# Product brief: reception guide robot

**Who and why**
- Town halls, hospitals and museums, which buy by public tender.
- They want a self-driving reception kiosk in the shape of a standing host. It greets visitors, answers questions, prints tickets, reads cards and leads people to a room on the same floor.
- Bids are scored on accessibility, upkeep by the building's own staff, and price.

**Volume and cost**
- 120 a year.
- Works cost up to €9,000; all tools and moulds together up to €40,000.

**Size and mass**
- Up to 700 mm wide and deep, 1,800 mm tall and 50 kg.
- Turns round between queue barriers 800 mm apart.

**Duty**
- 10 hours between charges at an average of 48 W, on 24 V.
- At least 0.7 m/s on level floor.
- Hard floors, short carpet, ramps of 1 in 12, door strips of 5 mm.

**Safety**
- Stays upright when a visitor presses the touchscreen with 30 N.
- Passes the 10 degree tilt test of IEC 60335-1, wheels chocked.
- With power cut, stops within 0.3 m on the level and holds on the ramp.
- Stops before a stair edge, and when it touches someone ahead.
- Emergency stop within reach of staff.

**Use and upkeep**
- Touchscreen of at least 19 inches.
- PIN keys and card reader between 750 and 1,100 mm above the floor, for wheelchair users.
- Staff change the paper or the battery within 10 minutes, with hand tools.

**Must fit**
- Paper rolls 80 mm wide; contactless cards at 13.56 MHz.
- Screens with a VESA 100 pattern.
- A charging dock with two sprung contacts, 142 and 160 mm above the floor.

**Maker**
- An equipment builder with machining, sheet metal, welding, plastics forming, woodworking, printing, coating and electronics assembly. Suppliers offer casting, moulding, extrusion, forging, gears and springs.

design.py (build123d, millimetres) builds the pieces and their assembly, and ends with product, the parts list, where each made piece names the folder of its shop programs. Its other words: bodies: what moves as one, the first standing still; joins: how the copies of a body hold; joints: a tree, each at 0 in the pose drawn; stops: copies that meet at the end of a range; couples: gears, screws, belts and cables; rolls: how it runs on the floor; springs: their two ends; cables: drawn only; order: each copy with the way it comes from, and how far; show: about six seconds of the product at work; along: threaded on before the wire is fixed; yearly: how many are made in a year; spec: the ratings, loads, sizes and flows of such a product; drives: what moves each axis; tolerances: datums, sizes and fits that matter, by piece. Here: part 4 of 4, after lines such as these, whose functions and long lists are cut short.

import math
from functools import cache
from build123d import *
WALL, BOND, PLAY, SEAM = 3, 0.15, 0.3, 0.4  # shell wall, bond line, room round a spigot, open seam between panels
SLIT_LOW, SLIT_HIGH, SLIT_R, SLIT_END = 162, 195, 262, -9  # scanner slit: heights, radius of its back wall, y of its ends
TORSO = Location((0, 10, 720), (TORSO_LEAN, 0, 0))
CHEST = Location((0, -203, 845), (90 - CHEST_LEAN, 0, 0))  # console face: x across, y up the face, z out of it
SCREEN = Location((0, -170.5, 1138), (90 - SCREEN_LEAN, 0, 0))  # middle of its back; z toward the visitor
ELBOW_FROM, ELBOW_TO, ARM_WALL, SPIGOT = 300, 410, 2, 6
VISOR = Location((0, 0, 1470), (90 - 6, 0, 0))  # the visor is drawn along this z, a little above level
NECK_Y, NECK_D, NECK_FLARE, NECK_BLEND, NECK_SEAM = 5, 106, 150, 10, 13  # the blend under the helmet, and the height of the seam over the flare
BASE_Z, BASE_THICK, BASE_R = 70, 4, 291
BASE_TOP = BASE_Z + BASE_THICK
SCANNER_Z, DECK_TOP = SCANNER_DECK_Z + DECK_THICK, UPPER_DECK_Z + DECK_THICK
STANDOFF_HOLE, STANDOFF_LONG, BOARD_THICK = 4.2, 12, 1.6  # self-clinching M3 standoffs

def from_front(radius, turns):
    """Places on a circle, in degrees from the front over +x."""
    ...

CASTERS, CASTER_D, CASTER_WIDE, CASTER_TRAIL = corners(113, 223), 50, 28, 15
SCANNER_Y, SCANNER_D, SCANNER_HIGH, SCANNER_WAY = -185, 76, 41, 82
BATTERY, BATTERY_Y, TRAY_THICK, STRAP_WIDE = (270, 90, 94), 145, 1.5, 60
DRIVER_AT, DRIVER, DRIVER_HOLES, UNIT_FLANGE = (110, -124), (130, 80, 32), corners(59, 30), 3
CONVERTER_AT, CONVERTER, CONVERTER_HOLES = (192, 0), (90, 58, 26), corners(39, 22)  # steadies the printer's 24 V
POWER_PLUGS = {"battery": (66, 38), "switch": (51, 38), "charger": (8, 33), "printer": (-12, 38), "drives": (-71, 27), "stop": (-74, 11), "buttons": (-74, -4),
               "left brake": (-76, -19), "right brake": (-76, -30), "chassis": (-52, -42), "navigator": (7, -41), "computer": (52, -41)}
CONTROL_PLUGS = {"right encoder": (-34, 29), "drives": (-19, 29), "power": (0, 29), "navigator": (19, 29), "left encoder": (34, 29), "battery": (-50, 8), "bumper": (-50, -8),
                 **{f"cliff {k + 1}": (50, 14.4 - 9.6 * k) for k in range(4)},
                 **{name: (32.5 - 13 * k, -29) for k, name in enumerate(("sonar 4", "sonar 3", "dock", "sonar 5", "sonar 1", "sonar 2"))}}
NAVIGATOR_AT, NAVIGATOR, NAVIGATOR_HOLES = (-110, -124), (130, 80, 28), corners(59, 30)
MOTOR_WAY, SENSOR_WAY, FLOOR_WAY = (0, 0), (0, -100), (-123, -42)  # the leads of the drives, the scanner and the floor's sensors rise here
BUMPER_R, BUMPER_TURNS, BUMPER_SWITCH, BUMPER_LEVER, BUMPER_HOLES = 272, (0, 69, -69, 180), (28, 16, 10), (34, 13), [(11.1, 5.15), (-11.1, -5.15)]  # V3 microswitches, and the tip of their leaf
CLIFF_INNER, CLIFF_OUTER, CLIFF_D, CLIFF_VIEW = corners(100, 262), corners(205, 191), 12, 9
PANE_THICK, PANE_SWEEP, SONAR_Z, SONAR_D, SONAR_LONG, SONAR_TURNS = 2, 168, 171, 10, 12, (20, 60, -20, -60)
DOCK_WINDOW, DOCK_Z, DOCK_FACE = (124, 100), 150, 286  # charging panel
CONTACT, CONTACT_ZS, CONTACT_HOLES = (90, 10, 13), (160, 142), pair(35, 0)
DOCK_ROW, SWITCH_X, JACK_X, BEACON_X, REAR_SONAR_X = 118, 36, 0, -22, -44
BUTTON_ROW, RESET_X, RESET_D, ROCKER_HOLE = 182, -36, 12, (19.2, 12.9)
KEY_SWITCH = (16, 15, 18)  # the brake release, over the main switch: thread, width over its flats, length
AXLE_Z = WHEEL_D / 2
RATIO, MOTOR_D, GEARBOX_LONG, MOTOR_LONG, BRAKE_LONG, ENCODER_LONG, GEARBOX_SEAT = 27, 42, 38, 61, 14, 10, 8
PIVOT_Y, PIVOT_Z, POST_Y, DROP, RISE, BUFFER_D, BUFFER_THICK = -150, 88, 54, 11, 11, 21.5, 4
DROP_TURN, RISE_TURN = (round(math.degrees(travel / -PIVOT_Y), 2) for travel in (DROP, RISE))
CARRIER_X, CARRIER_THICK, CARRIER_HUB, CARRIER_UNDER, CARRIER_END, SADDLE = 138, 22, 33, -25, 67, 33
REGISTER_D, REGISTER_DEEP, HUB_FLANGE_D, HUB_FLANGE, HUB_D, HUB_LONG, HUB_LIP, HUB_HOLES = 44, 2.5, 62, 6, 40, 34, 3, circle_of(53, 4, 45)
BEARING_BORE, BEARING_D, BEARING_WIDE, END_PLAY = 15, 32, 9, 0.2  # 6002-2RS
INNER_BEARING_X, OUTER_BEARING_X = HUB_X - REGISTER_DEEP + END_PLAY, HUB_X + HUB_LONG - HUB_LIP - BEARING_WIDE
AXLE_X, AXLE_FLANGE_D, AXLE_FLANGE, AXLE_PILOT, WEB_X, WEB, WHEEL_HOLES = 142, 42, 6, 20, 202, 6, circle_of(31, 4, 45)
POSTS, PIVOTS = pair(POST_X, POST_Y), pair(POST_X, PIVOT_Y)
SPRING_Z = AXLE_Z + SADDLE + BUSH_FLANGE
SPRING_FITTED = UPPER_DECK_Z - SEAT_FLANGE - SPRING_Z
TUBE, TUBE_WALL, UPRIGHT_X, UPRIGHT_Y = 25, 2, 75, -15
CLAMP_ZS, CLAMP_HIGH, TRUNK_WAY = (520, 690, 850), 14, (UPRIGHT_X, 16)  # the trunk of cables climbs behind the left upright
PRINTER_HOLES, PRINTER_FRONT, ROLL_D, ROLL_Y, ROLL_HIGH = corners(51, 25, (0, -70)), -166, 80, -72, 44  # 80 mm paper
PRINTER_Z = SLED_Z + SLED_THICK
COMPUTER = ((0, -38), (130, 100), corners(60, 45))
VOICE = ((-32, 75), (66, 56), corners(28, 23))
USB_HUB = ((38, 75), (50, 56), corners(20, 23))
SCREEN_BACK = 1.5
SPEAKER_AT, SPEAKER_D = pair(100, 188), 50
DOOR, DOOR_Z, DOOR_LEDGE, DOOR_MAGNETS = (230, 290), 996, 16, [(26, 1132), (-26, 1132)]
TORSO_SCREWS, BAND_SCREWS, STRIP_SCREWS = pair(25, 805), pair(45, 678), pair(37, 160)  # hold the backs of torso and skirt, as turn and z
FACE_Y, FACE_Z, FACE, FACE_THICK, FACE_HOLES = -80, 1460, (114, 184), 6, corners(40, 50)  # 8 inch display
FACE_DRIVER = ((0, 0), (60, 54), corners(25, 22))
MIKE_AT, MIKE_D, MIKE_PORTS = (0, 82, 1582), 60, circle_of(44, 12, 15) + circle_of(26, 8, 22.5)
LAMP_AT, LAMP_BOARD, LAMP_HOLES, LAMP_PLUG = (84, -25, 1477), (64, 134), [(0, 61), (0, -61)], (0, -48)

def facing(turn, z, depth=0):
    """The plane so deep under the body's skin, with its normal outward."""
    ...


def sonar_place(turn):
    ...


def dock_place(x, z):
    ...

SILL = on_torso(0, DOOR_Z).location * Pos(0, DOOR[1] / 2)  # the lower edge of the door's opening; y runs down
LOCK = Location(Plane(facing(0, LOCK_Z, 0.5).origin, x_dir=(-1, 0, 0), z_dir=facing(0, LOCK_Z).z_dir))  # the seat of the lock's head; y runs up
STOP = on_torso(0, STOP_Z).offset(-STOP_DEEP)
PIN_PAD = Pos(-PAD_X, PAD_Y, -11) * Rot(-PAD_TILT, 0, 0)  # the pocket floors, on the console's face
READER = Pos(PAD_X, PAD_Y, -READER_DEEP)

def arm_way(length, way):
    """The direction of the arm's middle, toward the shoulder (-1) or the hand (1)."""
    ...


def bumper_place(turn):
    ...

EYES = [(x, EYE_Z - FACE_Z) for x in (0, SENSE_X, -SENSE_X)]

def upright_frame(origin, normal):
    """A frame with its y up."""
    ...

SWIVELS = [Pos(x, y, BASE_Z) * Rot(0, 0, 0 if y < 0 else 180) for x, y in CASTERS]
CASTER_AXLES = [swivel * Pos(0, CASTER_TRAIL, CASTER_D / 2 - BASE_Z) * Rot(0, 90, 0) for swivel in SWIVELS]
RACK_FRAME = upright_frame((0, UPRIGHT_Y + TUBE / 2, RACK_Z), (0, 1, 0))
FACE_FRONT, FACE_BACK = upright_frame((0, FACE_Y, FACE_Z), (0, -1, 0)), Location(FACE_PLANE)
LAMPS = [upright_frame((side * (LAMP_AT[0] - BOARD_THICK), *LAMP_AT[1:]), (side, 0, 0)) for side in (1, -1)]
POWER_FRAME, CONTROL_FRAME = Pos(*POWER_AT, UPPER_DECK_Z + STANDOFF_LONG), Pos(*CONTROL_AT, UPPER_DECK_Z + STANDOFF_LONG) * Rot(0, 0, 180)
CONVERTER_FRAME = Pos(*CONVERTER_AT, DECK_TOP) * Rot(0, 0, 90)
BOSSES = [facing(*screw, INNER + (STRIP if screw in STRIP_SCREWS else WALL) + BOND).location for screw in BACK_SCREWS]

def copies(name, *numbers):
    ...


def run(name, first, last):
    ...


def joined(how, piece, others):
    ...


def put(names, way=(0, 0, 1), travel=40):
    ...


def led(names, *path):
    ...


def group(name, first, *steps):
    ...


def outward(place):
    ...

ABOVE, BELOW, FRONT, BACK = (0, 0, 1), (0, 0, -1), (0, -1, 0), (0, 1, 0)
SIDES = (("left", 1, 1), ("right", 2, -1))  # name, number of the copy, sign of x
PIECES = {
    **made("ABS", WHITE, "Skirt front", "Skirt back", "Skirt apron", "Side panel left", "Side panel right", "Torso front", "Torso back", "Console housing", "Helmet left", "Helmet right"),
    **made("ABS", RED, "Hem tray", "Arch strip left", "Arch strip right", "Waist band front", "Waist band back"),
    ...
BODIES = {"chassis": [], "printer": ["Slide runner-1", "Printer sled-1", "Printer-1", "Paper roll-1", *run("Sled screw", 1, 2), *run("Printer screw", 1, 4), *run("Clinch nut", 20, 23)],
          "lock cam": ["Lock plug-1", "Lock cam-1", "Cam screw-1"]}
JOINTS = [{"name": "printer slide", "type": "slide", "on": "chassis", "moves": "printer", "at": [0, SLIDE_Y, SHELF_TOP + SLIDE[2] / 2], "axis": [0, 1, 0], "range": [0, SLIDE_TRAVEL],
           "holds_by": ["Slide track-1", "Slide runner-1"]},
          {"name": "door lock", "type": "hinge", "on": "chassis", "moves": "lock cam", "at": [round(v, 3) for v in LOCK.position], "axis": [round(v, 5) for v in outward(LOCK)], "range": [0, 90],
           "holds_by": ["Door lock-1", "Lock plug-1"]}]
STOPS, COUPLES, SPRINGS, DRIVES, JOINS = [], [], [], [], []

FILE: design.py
for side, n, sign in SIDES:
    carrier, rings, two, screws = f"Drive carrier {side}-1", (n, n + 2), (2 * n - 1, 2 * n), (4 * n - 3, 4 * n)
    BODIES[f"{side} carrier"] = [carrier, *[f"{name}-{n}" for name in ("Gearbox case", "Motor stator", "Motor brake", "Wheel encoder", "Wheel hub", "Outer spacer", "Spring foot")]] + \
        copies("Pivot bush", *two) + copies("Bearing outer ring", *rings) + run("Gearbox screw", *screws) + run("Hub screw", *screws)
    BODIES[f"{side} wheel"] = [f"{name}-{n}" for name in ("Wheel axle", "Gearbox output", "Inner spacer", "Circlip", "Hair guard", "Wheel rim", "Tyre")] + \
        copies("Bearing inner ring", *rings) + run("Wheel screw", *screws)
    BODIES[f"{side} rotor"] = [f"Motor rotor-{n}"]
    JOINTS += [{"name": f"{side} suspension", "type": "hinge", "on": "chassis", "moves": f"{side} carrier", "at": [*PIVOTS[n - 1], PIVOT_Z], "axis": [1, 0, 0], "range": [-DROP_TURN, RISE_TURN]},
               {"name": f"{side} wheel", "type": "hinge", "on": f"{side} carrier", "moves": f"{side} wheel", "at": [sign * OUTER_BEARING_X, 0, AXLE_Z], "axis": [1, 0, 0]},
               {"name": f"{side} rotor", "type": "hinge", "on": f"{side} carrier", "moves": f"{side} rotor", "at": [sign * (CARRIER_X - GEARBOX_LONG), 0, AXLE_Z], "axis": [1, 0, 0]}]
    STOPS += [{"joint": f"{side} suspension", "at": -DROP_TURN, "between": [carrier, f"Buffer-{n}"]},
              {"joint": f"{side} suspension", "at": RISE_TURN, "between": [f"Spring foot-{n}", f"Buffer-{n + 2}"]}]
    COUPLES += [{"follows": f"{side} rotor", "drive": f"{side} wheel", "ratio": RATIO, "between": [f"Motor rotor-{n}", f"Gearbox output-{n}"], "unit": True}]
    SPRINGS += [{"copy": f"Suspension spring-{n}", "from": [f"{side} carrier", [*POSTS[n - 1], SPRING_Z]], "to": ["chassis", [*POSTS[n - 1], SPRING_Z + SPRING_FITTED]]}]
    # 0.19 N m at 3000 rpm, two stages at 0.78 in all: 4 N m; the driver allows 2.25 times that from rest. 666 degrees a second is 0.87 m/s
    # Both brakes give 72 N at the floor: they hold the 39 N of a 5 degree ramp, and stop from full speed in 0.25 m
    DRIVES += [{"joint": f"{side} wheel", "by": [f"Motor stator-{n}", f"Motor rotor-{n}"], "rated": 4, "peak": 9, "speed": 3000 * 6 // RATIO, "brake": True}]
    JOINS += [*joined("press", carrier, [f"Spring foot-{n}", *copies("Pivot bush", *two)]), *joined("press", f"Pivot block-{n}", copies("Pivot dowel", *two)),
              *joined("press", f"Guide post-{n}", copies("Buffer", *rings)), *joined("press", f"Wheel hub-{n}", copies("Bearing outer ring", *rings)),
              *joined("press", f"Wheel axle-{n}", [*copies("Bearing inner ring", *rings), f"Hair guard-{n}"]), [f"Circlip-{n}", f"Wheel axle-{n}", "snap"],
              [f"Tyre-{n}", f"Wheel rim-{n}", "glue"],
              *joined("glue", f"Arch strip {side}-1", ["Skirt front-1", f"Side panel {side}-1", f"Screw boss-{n + 4}"]),
              *joined("glue", f"Side panel {side}-1", [f"Slit end {side}-1", "Slit floor-1", "Slit ceiling-1"]),
              *joined("glue", f"Side panel {side}-1", copies("Skirt foot", *rings)), [f"Skirt foot-{n}", "Skirt apron-1", "glue"],
              *joined("glue", f"Elbow {side}-1", [f"Upper arm {side}-1", f"Forearm {side}-1"]), *joined("glue", f"Upper arm {side}-1", copies("Arm peg", *two)),
              *joined("glue", f"Helmet {side}-1", ["Helmet strap-1", f"Visor ledge {side}-1", "Neck collar-1", f"Ear ring-{n}"]), [f"Seam strip {side}-1", "Torso front-1", "glue"],
              *joined("glue", f"Ear panel {side}-1", [f"Ear lens {side}-1", *run("Ear magnet", *screws)]), *joined("magnet", f"Ear ring-{n}", run("Ear magnet", *screws)),
              *joined("weld", f"Upright-{n}", ["Mast foot-1", "Printer shelf-1", "Mast cap-1", *run("Gusset", 2 * n - 1, 2 * n)]),
              *joined("crimp", f"Upright-{n}", copies("Rivet nut", 2 * n - 1, 2 * n, 7 - n, 9 - n))]
for n, (swivel, caster_axle) in enumerate(zip(SWIVELS, CASTER_AXLES), 1):
    BODIES[f"caster fork {n}"], BODIES[f"caster wheel {n}"] = [f"Caster fork-{n}"], [f"Caster wheel-{n}"]
    JOINTS += [{"name": f"swivel {n}", "type": "hinge", "on": "chassis", "moves": f"caster fork {n}", "at": [*CASTERS[n - 1], BASE_Z - 10], "axis": [0, 0, 1]},
               {"name": f"caster wheel {n}", "type": "hinge", "on": f"caster fork {n}", "moves": f"caster wheel {n}", "at": [round(v, 2) for v in caster_axle.position], "axis": [1, 0, 0]}]
for n in range(1, len(DOOR_MAGNETS) + 1):
    JOINS += [[f"Frame magnet-{n}", "Door frame-1", "glue"], [f"Door magnet-{n}", "Service door-1", "glue"], [f"Door magnet-{n}", f"Frame magnet-{n}", "magnet"]]
JOINS += [*joined("weld", "Mast foot-1", run("Gusset", 1, 4)), *joined("weld", "Neck tube-1", ["Neck foot-1", "Neck flange-1"]), ["Screen rim-1", "Screen back-1", "weld"],
          *joined("press", "Upper deck-1", run("Board standoff", 1, 10) + run("Clinch nut", 5, 16)), *joined("press", "Scanner deck-1", run("Clinch nut", 17, 19)),
          *joined("press", "Computer plate-1", run("Board standoff", 11, 22)), *joined("press", "Head bracket-1", run("Board standoff", 23, 26)),
          *joined("press", "Shoulder bar-1", run("Clinch nut", 1, 4)), ["Helmet left-1", "Helmet right-1", "glue"], *joined("press", "Printer sled-1", run("Clinch nut", 20, 23)),
          *joined("glue", "Waist band front-1", ["Skirt front-1", "Waist band back-1"]), *joined("glue", "Waist band back-1", run("Screw boss", 1, 4)),
          *joined("glue", "Scanner window-1", ["Slit floor-1", "Slit ceiling-1"]), ["Slit floor-1", "Skirt apron-1", "glue"], ["Slit ceiling-1", "Skirt front-1", "glue"],
          ["Charging panel-1", "Skirt back-1", "glue"], ["Main switch-1", "Charging panel-1", "snap"], ["Paper roll-1", "Printer-1", "rests"],
          *joined("glue", "Torso front-1", ["Front rib-1", "Paper bezel-1", "Console housing-1"]), *joined("glue", "Console fascia-1", ["Console housing-1", "Pad carrier-1"]),
          *joined("glue", "Torso back-1", ["Back rib-1", "Door frame-1", "Stop button well-1"]), *joined("glue", "Upright-1", run("Cable clamp", 1, 3)),
          *joined("glue", "Battery tray-1", copies("Battery pad", 1, 4)), *joined("glue", "Battery strap-1", copies("Battery pad", 2, 3, 5, 6))]
# The inserts are knurled and melted in
JOINS += [*[[f"Skirt insert-{k}", f"Skirt foot-{k}", "press"] for k in range(1, 5)], *[[f"Boss insert-{k}", f"Screw boss-{k}", "press"] for k in range(1, 7)],
          *[join for side, n, _ in SIDES for join in joined("press", f"Ear panel {side}-1", run("Lamp insert", 2 * n - 1, 2 * n))]]
# The bushings snap in
JOINS += [[f"Cable bushing-{k}", f"{plate}-1", "press"] for k, plate in enumerate(("Upper deck", "Upper deck", "Printer shelf", "Mast cap", "Head bracket", "Upper deck"), 1)]
# These stick on tape or a bead of silicone, and are peeled off to change them (the visor, to reach the head's screws)
JOINS += [*joined("glue", "Scanner window-1", run("Ultrasonic sensor", 1, 4)), *joined("glue", "Charging panel-1", ["Ultrasonic sensor-5", "Dock receiver-1", "Reset button-1"]),
          *joined("glue", "Console housing-1", run("Speaker", 1, 2)), *joined("glue", "Head bracket-1", ["Camera-1", "Presence sensor-1", "Depth camera-1"]),
          *joined("glue", "Visor-1", ["Visor ledge left-1", "Visor ledge right-1", "Helmet strap-1"]), ["Microphone array-1", "Helmet strap-1", "glue"],
          *joined("glue", "Base plate-1", run("Cliff sensor", 1, 8)), ["Face mask-1", "Face display-1", "glue"]]


def drive_steps(side, n, sign):
    out, inward, screws = (sign, 0, 0), (-sign, 0, 0), (4 * n - 3, 4 * n)
    return [group(f"{side} hub", f"Wheel hub-{n}", put([f"Bearing outer ring-{n}", f"Bearing inner ring-{n}"], inward), put(f"Wheel axle-{n}", out, 60),
                  put([f"Outer spacer-{n}", f"Inner spacer-{n}"], inward, 45), put([f"Bearing outer ring-{n + 2}", f"Bearing inner ring-{n + 2}"], inward), put(f"Circlip-{n}", inward, 20)),
            group(f"{side} wheel", f"Wheel rim-{n}", put(f"Tyre-{n}", out, 55)),
            group(f"{side} fork", f"Pivot block-{n}", put(run("Pivot dowel", 2 * n - 1, 2 * n), BELOW, 15)),
            group(f"{side} drive", f"Drive carrier {side}-1", put(f"Spring foot-{n}"), put(f"Pivot bush-{2 * n - 1}", (1, 0, 0), 15), put(f"Pivot bush-{2 * n}", (-1, 0, 0), 15),
                  put(f"@{side} fork", FRONT), put(f"Pivot pin-{n}", out, 55), put(f"Pivot set screw-{n}", ABOVE, 15),
                  put([f"{name}-{n}" for name in ("Gearbox case", "Gearbox output", "Motor stator", "Motor rotor", "Motor brake", "Wheel encoder")], inward),
                  put(run("Gearbox screw", *screws), out), put(f"@{side} hub", out), put(run("Hub screw", *screws), out, 60),
                  put(f"Hair guard-{n}", out), put(f"@{side} wheel", out, 50), put(run("Wheel screw", *screws), out))]


def limb_steps(side, n, sign):
    """Arm and ear of one side, each built on the bench."""
    out, inward = (sign, 0, 0), (-sign, 0, 0)
    up, down = ((sign * way.X, way.Y, way.Z) for way in (arm_way(ELBOW_FROM, -1), arm_way(ELBOW_TO, 1)))
    return [group(f"{side} arm", f"Elbow {side}-1", put(f"Upper arm {side}-1", up), put(f"Forearm {side}-1", down), put(run("Arm peg", 2 * n - 1, 2 * n), inward, 80)),
            group(f"{side} ear", f"Ear panel {side}-1", put(f"Ear lens {side}-1", out, 15), put(run("Lamp insert", 2 * n - 1, 2 * n) + run("Ear magnet", 4 * n - 3, 4 * n), inward, 15),
                  put(f"Ear lamp board-{n}", inward, 15), put(run("Lamp screw", 2 * n - 1, 2 * n), inward, 15))]


def square_to_back(name, places, sign):
    return [put(f"{name}-{k}", facing(turn, z).z_dir * sign, 15) for k, (turn, z) in enumerate(places, 1)]


CHEST_OUT, SCREEN_OUT, TORSO_BACK = outward(CHEST), outward(SCREEN), Plane(TORSO).y_dir
ORDER = [
    *[step for side in SIDES for step in drive_steps(*side) + limb_steps(*side)],
    group("scanner deck", "Scanner deck-1", put(run("Clinch nut", 17, 19), BELOW), put("Slit baffle-1"), put(run("Baffle screw", 1, 3), ABOVE, 60)),
    group("upper deck", "Upper deck-1", put(run("Board standoff", 1, 10) + run("Clinch nut", 5, 16), BELOW), put(copies("Cable bushing", 1, 2, 6)),
          put(["Power board-1", "Chassis board-1", "Motor driver-1", "Navigation computer-1", "Printer converter-1"]),
          put(run("Board screw", 1, 10) + run("Driver screw", 1, 4) + run("Navigator screw", 1, 4) + run("Converter screw", 1, 4))),
    group("sled", "Printer sled-1", put(run("Clinch nut", 20, 23), BELOW)),
    group("tray", "Battery tray-1", put(copies("Battery pad", 1, 4))),
    group("battery", "Battery strap-1", put(copies("Battery pad", 3, 6), BELOW, 110), put(copies("Battery pad", 2, 5), BELOW, 110), put("Battery-1", BELOW, 110)),
    group("mast", "Mast foot-1", put(run("Upright", 1, 2)), put(copies("Gusset", 1, 3), FRONT, 70), put(copies("Gusset", 2, 4), BACK, 90), put("Printer shelf-1", ABOVE, 500), put("Mast cap-1"),
          *[put(run("Rivet nut", 2 * n - 1, 2 * n), (sign, 0, 0)) for _, n, sign in SIDES], put(run("Rivet nut", 5, 8) + run("Cable clamp", 1, 3), BACK, 100),
          led("Cable bushing-3", (0, 0, 30), (0, 100, 0)), led("Cable bushing-4", (0, 0, -30), (0, 100, 0))),
    group("charging panel", "Charging panel-1", put(run("Charging contact", 1, 2), BACK), put(run("Contact screw", 1, 4), FRONT),
          put(["Main switch-1", "Brake release switch-1", "Reset button-1", "Charging socket-1", "Dock receiver-1", "Ultrasonic sensor-5"], BACK), put(["Socket nut-1", "Key switch nut-1"], FRONT)),
    *[group(f"boss {k}", f"Screw boss-{k}", put(f"Boss insert-{k}", outward(place), 15)) for k, place in enumerate(BOSSES, 1)],
    group("band", "Waist band back-1", *[put(f"@boss {k}", FRONT, 160) for k in range(1, 5)]),
    *[group(f"{side} strip", f"Arch strip {side}-1", put(f"@boss {n + 4}", (-sign, 0, 0))) for side, n, sign in SIDES],
    group("skirt back", "Skirt back-1", put("@charging panel", FRONT, 320)),
    group("skirt", "Skirt front-1", put("Waist band front-1", BACK, 250), put("@band", BACK),
          *[step for side, _, sign in SIDES for step in (led(f"@{side} strip", (-20 * sign, 0, 0), (0, 0, -650)), put(f"Side panel {side}-1", (sign, 0, 0), 150))],
          put("Slit ceiling-1", BELOW, 140), put(["Slit end left-1", "Slit end right-1"], BELOW, 140), put("Slit floor-1", BELOW, 100), put("Skirt apron-1", FRONT, 120),
          put(run("Skirt foot", 1, 4), BELOW, 100), put(run("Skirt insert", 1, 4), BELOW), put("Scanner window-1", BELOW, 140),
          *[put(f"Ultrasonic sensor-{k}", outward(sonar_place(turn)), 60) for k, turn in enumerate(SONAR_TURNS, 1)]),
    group("shoulder bar", "Shoulder bar-1", put(run("Clinch nut", 1, 4), BELOW, 100)),
    group("neck", "Neck foot-1", put("Neck tube-1"), put("Neck flange-1")),
    group("pads", "Pad carrier-1", put("PIN pad-1", outward(CHEST * PIN_PAD)), put(run("Pad screw", 1, 4), -outward(CHEST * PIN_PAD), 90), put("Card reader-1", CHEST_OUT),
          put(run("Pad screw", 5, 8), -CHEST_OUT, 90)),
    group("console", "Console housing-1", put("Console fascia-1", CHEST_OUT), put("@pads", -CHEST_OUT, 120), put(run("Speaker", 1, 2), -CHEST_OUT, 90)),
    group("chest", "Torso front-1", put("Front rib-1", BACK, 150), put("Paper bezel-1", TORSO_BACK, 220), put("@console", FRONT, 100),
          *[put(f"Seam strip {side}-1", (-sign, 0, 0)) for side, _, sign in SIDES]),
    group("screen", "Screen back-1", put("Screen rim-1", SCREEN_OUT), put("Touchscreen-1", SCREEN_OUT)),
    group("computer", "Computer plate-1", put(run("Board standoff", 11, 22), FRONT), put(["Main computer-1", "Voice module-1", "USB hub-1"], BACK), put(run("Board screw", 11, 22), BACK)),
    group("door", "Service door-1", *square_to_back("Door magnet", DOOR_MAGNETS, -1), put(["Door lock-1", "Lock plug-1"], outward(LOCK)), put("Lock nut-1", -outward(LOCK))),
    group("back", "Torso back-1", put("Back rib-1", FRONT, 240), put(["Door frame-1", "Stop button well-1"], -TORSO_BACK, 240), *square_to_back("Frame magnet", DOOR_MAGNETS, 1),
          put("Stop button-1", TORSO_BACK, 60), put("Stop contact block-1", -TORSO_BACK, 200),
          {**led("@door", (0, 6, 12), (0, 100, 0)), "turn": {"at": [round(v, 1) for v in (SILL * Pos(0, 0, -25)).position], "axis": [1, 0, 0], "angle": -20}},
          put("Lock cam-1", -outward(LOCK)), put("Cam screw-1", -outward(LOCK))),
    *[group(f"{side} half", f"Helmet {side}-1", put(f"Visor ledge {side}-1", (-sign, 0, 0), 100)) for side, _, sign in SIDES],
    group("helmet", "Helmet strap-1", put("Microphone array-1", BELOW, 20), *[put(f"@{side} half", (sign, 0, 0), 100) for side, _, sign in SIDES], put("Neck collar-1", BELOW, 70),
          *[put(f"Ear ring-{n}", (sign, 0, 0)) for _, n, sign in SIDES]),
    group("face", "Head bracket-1", put(run("Board standoff", 23, 26), FRONT), put("Face display-1", FRONT), put(run("Face screw", 1, 4), BACK, 140),
          put("Face display driver-1", BACK, 140), put(run("Board screw", 23, 26), BACK, 140), put(["Camera-1", "Presence sensor-1", "Depth camera-1"], FRONT), put("Face mask-1", FRONT)),
    {"put": ["Base plate-1"]},
    *[put([f"Caster plate-{n}", f"Caster fork-{n}", f"Caster wheel-{n}"], BELOW) for n in range(1, 5)], put(run("Caster screw", 1, 16), BELOW, 80),
    put(run("Guide post", 1, 2) + run("Pillar", 1, 4) + run("Deck standoff", 1, 2) + run("Scanner standoff", 1, 4)),
    put(run("Post screw", 1, 2) + run("Pillar screw", 1, 4) + run("Deck screw", 1, 2) + run("Scanner deck screw", 1, 4) + run("Hem mount", 1, 4), BELOW, 100),
    put(run("Bumper switch", 1, 4) + run("Cliff sensor", 1, 8)), put(run("Bumper screw", 1, 8)),
    put(run("Buffer", 1, 2), ABOVE, 135), put("@left drive", ABOVE, 210), put("@right drive", ABOVE, 210), put(run("Pivot screw", 1, 8), BELOW, 100),
    put(run("Suspension spring", 1, 2), ABOVE, 100), put(run("Buffer", 3, 4), ABOVE, 100), put(run("Spring seat", 1, 2), ABOVE, 100),
    put("@scanner deck", ABOVE, 60), put(run("Scanner deck screw", 5, 8), ABOVE, 60), put("@upper deck"), put(run("Post screw", 3, 4) + run("Deck screw", 3, 4), ABOVE, 60),
    put("Laser scanner-1", ABOVE, 100), put(run("Scanner screw", 1, 4), BELOW, 170), led("@tray", (0, 0, 15), (0, 250, 0)),
    put("@mast"), led(run("Mast screw", 1, 2), (0, 0, 70), (0, -250, 0)), led(run("Mast screw", 3, 4), (0, 0, 70), (0, 250, 0)),
    put("@skirt", ABOVE, 1200), put(run("Skirt screw", 1, 4), BELOW, 100), put("Hem tray-1", BELOW, 100), put(run("Hem screw", 1, 4), BELOW, 100),
    put(["Slide track-1", "Slide runner-1"]), put(run("Slide screw", 1, 2)), put("@sled"), put(run("Sled screw", 1, 2)),
    put("Printer-1", ABOVE, 100), put(run("Printer screw", 1, 4), ABOVE, 100), put("Paper roll-1", ABOVE, 100),
    put("@shoulder bar", ABOVE, 100), put("@neck"), put(run("Neck screw", 1, 4), ABOVE, 140),
    *[step for side, n, sign in SIDES for step in (put(f"Screen bracket {side}-1", FRONT, 80), put(run("Bracket screw", 2 * n - 1, 2 * n), (sign, 0, 0), 45))],
    put("@chest", FRONT, 250), *[led(f"Bezel screw-{n}", (0, 0, 110), (-30 * sign, 0, 0), (0, 350, 0)) for _, n, sign in SIDES],
    put("@screen", SCREEN_OUT), put(run("Screen screw", 1, 4), -SCREEN_OUT, 220),
    put("@computer", BACK, 100), put(run("Plate screw", 1, 4), BACK, 100), put("@back", TORSO_BACK, 250), put(run("Rib screw", 1, 4), ABOVE, 100), *square_to_back("Torso screw", TORSO_SCREWS, 1),
    *[step for side, n, sign in SIDES for step in (put(f"@{side} arm", (sign, 0, 0), 130), put(run("Arm screw", 2 * n - 1, 2 * n), ABOVE, 100))],
    led("Shoulder cover-1", outward(TORSO) * 8, (0, 0, 130)), put("@helmet", ABOVE, 90), put("@face", FRONT, 250), put(run("Head screw", 1, 4) + ["Cable bushing-5"], ABOVE, 240),
    put("Visor-1", outward(VISOR), 250), *[put(f"@{side} ear", (sign, 0, 0)) for side, _, sign in SIDES],
    # The battery goes in last, the way that it is changed
    led("@battery", (0, 0, 20), (0, 250, 0)), led(run("Strap screw", 1, 4), (0, 0, 180), (0, 250, 0)),
    put("@skirt back", BACK, 320), *square_to_back("Back screw", BAND_SCREWS + STRIP_SCREWS, 1),
]


def lead(d, *way, finish="black rubber", to="chassis"):
    """A cable along a way of corners, each rounded to 3.5 diameters; its end may ride on another body."""
    points = [Vector(point) for point in way]
    ways = [(b - a).normalized() for a, b in zip(points, points[1:])]
    through = [(points[0], ways[0])]
    for corner, before, after in zip(points[1:], ways, ways[1:]):
        reach = 3.5 * d * math.tan(math.radians(before.get_angle(after)) / 2)
        through += [(corner - before * reach, before), (corner + after * reach, after)]
    through += [(points[-1], ways[-1])]
    bodies = ["chassis"] * (len(through) - 3) + [to] * 3
    return {"d": d, "finish": finish, "through": [[body, [round(v, 1) for v in point], [round(v, 3) for v in heading]] for body, (point, heading) in zip(bodies, through)]}


def out_of(frame, x, y, z, long):
    """A terminal in a frame, and the corner so far along the frame's z from it."""
    return [(frame * Pos(x, y, z + out)).position for out in (0, long)]


def power(name, high):
    return out_of(POWER_FRAME, *POWER_PLUGS[name], BOARD_THICK, high - POWER_FRAME.position.Z - BOARD_THICK)


def control(name, high):
    return out_of(CONTROL_FRAME, *CONTROL_PLUGS[name], BOARD_THICK, high - CONTROL_FRAME.position.Z - BOARD_THICK)[::-1]


def driver(x, y, high):
    return out_of(Pos(*DRIVER_AT, DECK_TOP), x, y, DRIVER[2], high - DECK_TOP - DRIVER[2])


def navigator(x, y, high):
    return out_of(Pos(*NAVIGATOR_AT, DECK_TOP), x, y, NAVIGATOR[2], high - DECK_TOP - NAVIGATOR[2])


def converter(x, high):
    return out_of(CONVERTER_FRAME, x, 0, CONVERTER[2], high - DECK_TOP - CONVERTER[2])


def rack(board, x, y, long):
    return out_of(RACK_FRAME * Pos(*board[0], STANDOFF_LONG), x, y, 10, long)


def dock(x, z, deep, long):
    return out_of(dock_place(x, z), 0, 0, -deep, -long)


def slack(x, z, deep, high):
    """A loop that hangs behind the charging panel, so that the skirt's back comes a hand's width off before it is unplugged."""
    y = DOCK_FACE - deep - 24
    return [(x, y - 46, high), (x, y - 46, 360), (x, y, 340), *dock(x, z, deep, 24)[::-1]]


def skirting(turn, z):
    """From a front sonar, taped under the slit's floor and along the side panel, to the opening at the back."""
    side = int(math.copysign(1, turn))
    (x, y), *way = from_front(SLIT_R - 7, [turn]) + from_front(SLIT_R + 14, range(turn + 10 * side, 125 * side, 20 * side))
    return [*rise(x, y, SONAR_Z - SONAR_D / 2, z), *[(*at, z) for at in way]]


def floor_way(x, y, high):
    """Along the base plate and up through the deck."""
    x, y = FLOOR_WAY[0] + x, FLOOR_WAY[1] + y
    return [(x, -100, 112 + y - FLOOR_WAY[1]), *rise(x, y, 130, high)]


def beside_cliff(at):
    """A cliff sensor's side terminal, and the corner inboard of it."""
    return out_of(upright_frame((*at, BASE_TOP + 6), (-at[0], -at[1], 0)), 0, 0, CLIFF_D / 2, 24)


def rise(x, y, low, high):
    return [(x, y, low), (x, y, high)]


def trunk(x, y, high=880):
    """One of the four places in the clamps on the left upright."""
    return rise(UPRIGHT_X + 3.2 * x, UPRIGHT_Y + TUBE / 2 + CLAMP_HIGH + 3.2 * y, 470, high)


def neck(x, y, high):
    return rise(x, NECK_Y + y, 1224, high)


# Rails
# Pack, 21 to 29.4 V, 15 A fuse: battery to power board. Dock contacts and socket charge it, each through a diode of its own and both through a 5 A fuse, so that each is dead
#   unless it is fed: 2k2 bleeds off what its diode leaks. The chassis board reads both inlets (fed: over 20 V), and charge, current and temperature from the pack by CAN; it keeps the drives off while the socket is live
# Drives, 10 A fuse: two 16 A relays in series feed the motor driver, which takes 6.4 A at rated power and limits its supply current to 10 A; phases and Hall sensors in one cable
#   to each motor. Each contact of the stop button drops one relay, and the main switch both. They stay off until the reset button is pressed. The first then charges the driver
#   through 22 ohm; the chassis board closes the second only if the voltages before and behind it show that neither has welded, and opens it on bumper or cliff, or when it resets
# Behind the main switch, 6 A at most: both 12 V converters, and on a 5 A fuse the converter that gives the printer a steady 24 V, 2.5 A
# 12 V body, 2.5 A of 3: main computer, which feeds touchscreen, face display driver, ear lamps, presence sensor, depth camera, voice module with speakers and microphones,
#   and the USB hub with printer, PIN pad, reader and camera
# 12 V base, 1.3 A of 3: navigation computer, which feeds the scanner; the 5 V module; and both brakes, which a relay lifts while the drives run. To push the robot, staff turn the
#   key of the brake release: it drops both drive relays, and picks up a relay that lifts the brakes. It lies behind the stop button, so a stop closes the brakes in either position
# 5 V, 0.2 A of 0.5: chassis board, which feeds (3.3 V) and reads both encoders, five ultrasonic sensors, the bumper's four switches in one closed loop,
#   the cliff sensors (each caster's two in series on one input; a broken lead reads as an edge) and the dock receiver, and commands the driver by CAN
# The depth camera sees steps, feet and table edges ahead, the floor from 1.1 m before the hem; over floor that it has not seen the robot keeps to 0.2 m/s, from which it stops
#   in 22 mm (45 ms, then 13 mm of braking), inside the cliff sensors' lead. Scanner and sonars stop it short of what they see; within 0.3 m of anything, and in reverse, it keeps
#   to 0.1 m/s. From that the bumper stops it in 7 mm (2 to the switch, 20 ms until the driver brakes, 3 of braking), before the skirt touches; at any speed it cuts the drives.
#   Behind, the bumper does the same for a leg that the rear sonar misses
BATTERY_BACK = BATTERY_Y + BATTERY[1] / 2

BUMPER_TERMINALS = [[out_of(bumper_place(turn) * Pos(x, BUMPER_SWITCH[1] / 2, BUMPER_SWITCH[2] / 2) * Rot(-90, 0, 0), 0, 0, 0, 12) for x in (6, -6)] for turn in BUMPER_TURNS]
CABLES = [
    lead(7, *power("battery", 285), *rise(118, 232, 285, 122), (118, BATTERY_BACK, 122), finish="red rubber"),
    lead(3, *control("battery", 250)[::-1], *rise(-92, 232, 250, 122), (-92, BATTERY_BACK, 122)),
    lead(6, *power("switch", 272), *slack(SWITCH_X + 4, DOCK_ROW, 17.1, 272)[:-2], *dock(SWITCH_X, DOCK_ROW, 17.1, 24)[::-1], finish="red rubber"),
    lead(5, *power("charger", 258), *slack(JACK_X, DOCK_ROW, 13, 258)),
    *[lead(2.5, *power("charger", high), *slack(x, z, WALL + 2.4, high), finish=finish)
      for (x, _), z, high, finish in zip(CONTACT_HOLES, CONTACT_ZS, (250, 244), ("red rubber", "black rubber"))],
    *[lead(3, *power("buttons", high), *slack(x, BUTTON_ROW, deep, high)) for x, deep, high in ((SWITCH_X - 3, KEY_SWITCH[2], 296), (RESET_X, 14, 304))],
    *[lead(3, *control(name, high)[::-1], *slack(x, DOCK_ROW, SONAR_LONG, high)) for name, x, high in (("sonar 5", REAR_SONAR_X, 262), ("dock", BEACON_X, 270))],
    lead(6, *power("drives", 312), (30, 60, 312), (40, -60, 312), *driver(-25, 30, 312)[::-1], finish="red rubber"),
    *[lead(6, *driver(-45, 15 + 15 * sign, 276 - 6 * sign), *rise(5.5 * sign, 3, 276 - 6 * sign, 172), (50 * sign, 40, 150), *rise(62 * sign, 0, 128, AXLE_Z + MOTOR_D / 2), to=f"{side} carrier")
      for side, _, sign in SIDES],
    *[lead(4, *control(f"{side} encoder", high)[::-1], (-50, 70 + 10 * sign, high), *rise(6 * sign, -4.5, high, 170), (20 * sign, -30, 146), *rise(20 * sign, 0, 122, AXLE_Z + 19), to=f"{side} carrier")
      for (side, _, sign), high in zip(SIDES, (256, 244))],
    *[lead(3, *power(f"{side} brake", high), *rise(2 * sign, -8.5, high, 176), (32 * sign, -44, 150), *rise(32 * sign, 0, 116, AXLE_Z + MOTOR_D / 2 - 1), to=f"{side} carrier")
      for (side, _, sign), high in zip(SIDES, (236, 230))],
    lead(4, *driver(-5, 30, 296), (30, -50, 296), (-50, 70, 296), *control("drives", 296)),
    lead(5, *power("chassis", 270), *control("power", 270)),
    lead(4, *power("navigator", 322), (-30, -70, 322), *navigator(25, 30, 322)[::-1]),
    lead(4, *navigator(-25, 30, 280), *control("navigator", 280)),
    lead(4, (0, SCANNER_Y + SCANNER_D / 2, 165), *rise(0, -100, 165, 278), *navigator(25, 0, 278)[::-1]),
    *[lead(3, *skirting(turn, z), *rise(math.copysign(175, turn), 196, z, high), *control(f"sonar {k}", high))
      for k, (turn, z, high) in enumerate(zip(SONAR_TURNS, (149, 143, 149, 143), (330, 324, 246, 238)), 1)],
    *[lead(3, *beside_cliff(inner), *beside_cliff(outer)[::-1]) for inner, outer in zip(CLIFF_INNER, CLIFF_OUTER)],
    *[lead(3, *rise(*at, BASE_TOP + 10, 112), *floor_way(*place, high), *control(f"cliff {k}", high)) for k, at, place, high in zip((4, 3), CLIFF_OUTER, ((5, 4), (-5, 4)), (242, 250))],
    *[lead(3, *rise(x, y, BASE_TOP + 10, 112), *rise(math.copysign(way, x), 210, 112, high), *control(f"cliff {k}", high))
      for k, (x, y), way, high in zip((2, 1), CLIFF_OUTER[2:], (150, 153), (316, 254))],
    *[lead(1.5, *BUMPER_TERMINALS[0][k], (side * 110, -242, 90), (side * 195, -175, 90), (side * 216, -128, 90), *BUMPER_TERMINALS[k + 1][1 - k][::-1]) for k, side in enumerate((1, -1))],
    lead(1.5, *BUMPER_TERMINALS[1][0], (210, -88, 116), *floor_way(2, -6, 268), *control("bumper", 268)),
    # The rear switch lies in the same loop; its leads keep low behind the battery, which is drawn out over them
    lead(1.5, *BUMPER_TERMINALS[2][1], (-210, -88, 116), *floor_way(-2, -6, 264), *rise(-162, 204, 264, 88), *BUMPER_TERMINALS[3][0][::-1]),
    lead(1.5, *BUMPER_TERMINALS[3][1], *rise(-158, 207, 88, 264), *control("bumper", 264)),
    lead(5, *power("stop", 350), *trunk(1, 1), (104, 70, 960), (104, 70, 1150), *out_of(STOP.location, 0, 0, -WALL - 40, -26)[::-1], finish="yellow rubber"),
    lead(5, *power("printer", 290), (170, 90, 290), *converter(25, 290)[::-1], finish="red rubber"),
    lead(5, *converter(-25, 420), *trunk(-1, 1, 920), (50, 70, 920), (50, 70, 850), *rise(44, ROLL_Y + 36, 884, PRINTER_Z + ROLL_HIGH), to="printer"),
    lead(5, *power("computer", 330), *trunk(1, -1), (70, 62, 925), *rack(COMPUTER, -32, -36, 46)[::-1], finish="red rubber"),
    lead(5, *navigator(-5, 30, 340), *trunk(-1, -1), (64, 50, 905), *rack(COMPUTER, -16, -36, 36)[::-1], finish="blue rubber"),
    lead(7, *rack(COMPUTER, 0, 36, 44), (0, 64, 1150), (0, -50, 1150), *out_of(SCREEN, 0, 0, SCREEN_BACK, -60)[::-1]),
    lead(3, *rack(COMPUTER, 30, 36, 20), *rack(USB_HUB, -8, -18, 20)[::-1]),
    lead(3, *rack(COMPUTER, -30, 36, 20), *rack(VOICE, 0, -18, 20)[::-1]),
    lead(3.5, *rack(USB_HUB, 9, -18, 30), (-70, 60, 980), (-54, 70, 850), *rise(-44, ROLL_Y + 36, 884, PRINTER_Z + ROLL_HIGH), to="printer"),
    lead(3.5, *rack(USB_HUB, 9, 0, 22), (-104, 42, 1060), (-104, -60, 960), *out_of(CHEST * PIN_PAD, 0, 0, -14, -40)[::-1]),
    lead(3.5, *rack(USB_HUB, 9, -9, 26), (-112, 46, 1040), (-112, -50, 940), (40, -70, 926), *out_of(CHEST * READER, 0, 0, -6, -40)[::-1]),
    *[lead(1.5, *rack(VOICE, -8 * sign, up, 16 - up), (104 * sign, 36 - up, 1060 + up), (104 * sign, -50, 1050 + up),
           *out_of(CHEST * Pos(0, up), *SPEAKER_AT[n - 1], -25, -40)[::-1], finish=finish) for _, n, sign in SIDES for up, finish in ((2, "red rubber"), (-2, "black rubber"))],
    lead(6, *rack(COMPUTER, 12, 36, 34), (-12, 52, 1180), *neck(0, -6, FACE_Z), out_of(FACE_BACK, 0, 0, STANDOFF_LONG + 10, 0)[0]),
    lead(1, *out_of(FACE_BACK, 0, -46, 0, STANDOFF_LONG + 1), out_of(FACE_BACK, 0, -FACE_DRIVER[1][1] / 2, STANDOFF_LONG + 1, 0)[0], finish="white plastic"),
    lead(3.5, *rack(USB_HUB, 0, 18, 36), (-38, 56, 1170), *neck(0, 1, 1500), *out_of(FACE_BACK, *EYES[0], 0, 40)[::-1]),
    *[lead(3.5, *rack(COMPUTER, -20 * sign, 24, 26), (20 * sign, 46, 1180), *neck(7 * sign, -3, 1500), *out_of(FACE_BACK, *EYES[3 - n], 0, 40)[::-1]) for _, n, sign in SIDES],
    lead(3.5, *rack(VOICE, -14, 18, 44), (46, 64, 1170), *neck(0, 8, 1450), *out_of(Pos(*MIKE_AT), 0, 0, -6, -50)[::-1]),
    *[lead(3, *rack(COMPUTER, -38 * sign, 24, 18), (30 * sign, 38, 1180), *neck(6 * sign, 4, 1416), *out_of(LAMPS[n - 1], *LAMP_PLUG, 0, -34)[::-1]) for _, n, sign in SIDES],
]

product = {
    "name": "Reception guide robot",
    "yearly": 120,
    "pieces": PIECES,
    "bodies": BODIES,
    "joins": JOINS,
    "joints": JOINTS,
    "stops": STOPS,
    "couples": COUPLES,
    "springs": SPRINGS,
    "drives": DRIVES,
    "rolls": {"along": [0, -1, 0], "wheels": [["left wheel", "Tyre-1"], ["right wheel", "Tyre-2"], *[[f"caster wheel {n}", f"Caster wheel-{n}"] for n in range(1, 5)]]},
    "cables": CABLES,
    "order": ORDER,
    "show": [{"light": True, "seconds": 0.8}, {"move": {"swivel 3": 180, "swivel 4": -180}, "seconds": 0.5}, {"move": {"roll": 900}, "seconds": 2.5},
             {"move": {"swivel 1": 117, "swivel 2": 63, "swivel 3": 243, "swivel 4": -63}, "seconds": 0.5}, {"move": {"left wheel": -240, "right wheel": 240}, "seconds": 1.6}],
    # Bearing seats: k6 on the axle, with its lower limit at the nominal size, and M7 in the aluminium hub
    "tolerances": {"Wheel axle": {"features": [{"at": [0, BEARING_BORE / 2, OUTER_BEARING_X - AXLE_X], "size": [0, 0.012]}]},
                   "Wheel hub": {"features": [{"at": [0, BEARING_D / 2, HUB_LONG / 2], "size": [-0.025, 0]}]}},
    "spec": {"size": [622, 614, 1600], "grams": 46000, "volts": 24, "watts": 48, "run_hours": 10, "mates": [["Screen back-1", "VESA 100"]],
             "loads": [{"on": "Touchscreen-1", "newtons": 30, "way": [0, 1, 0]}]},
}
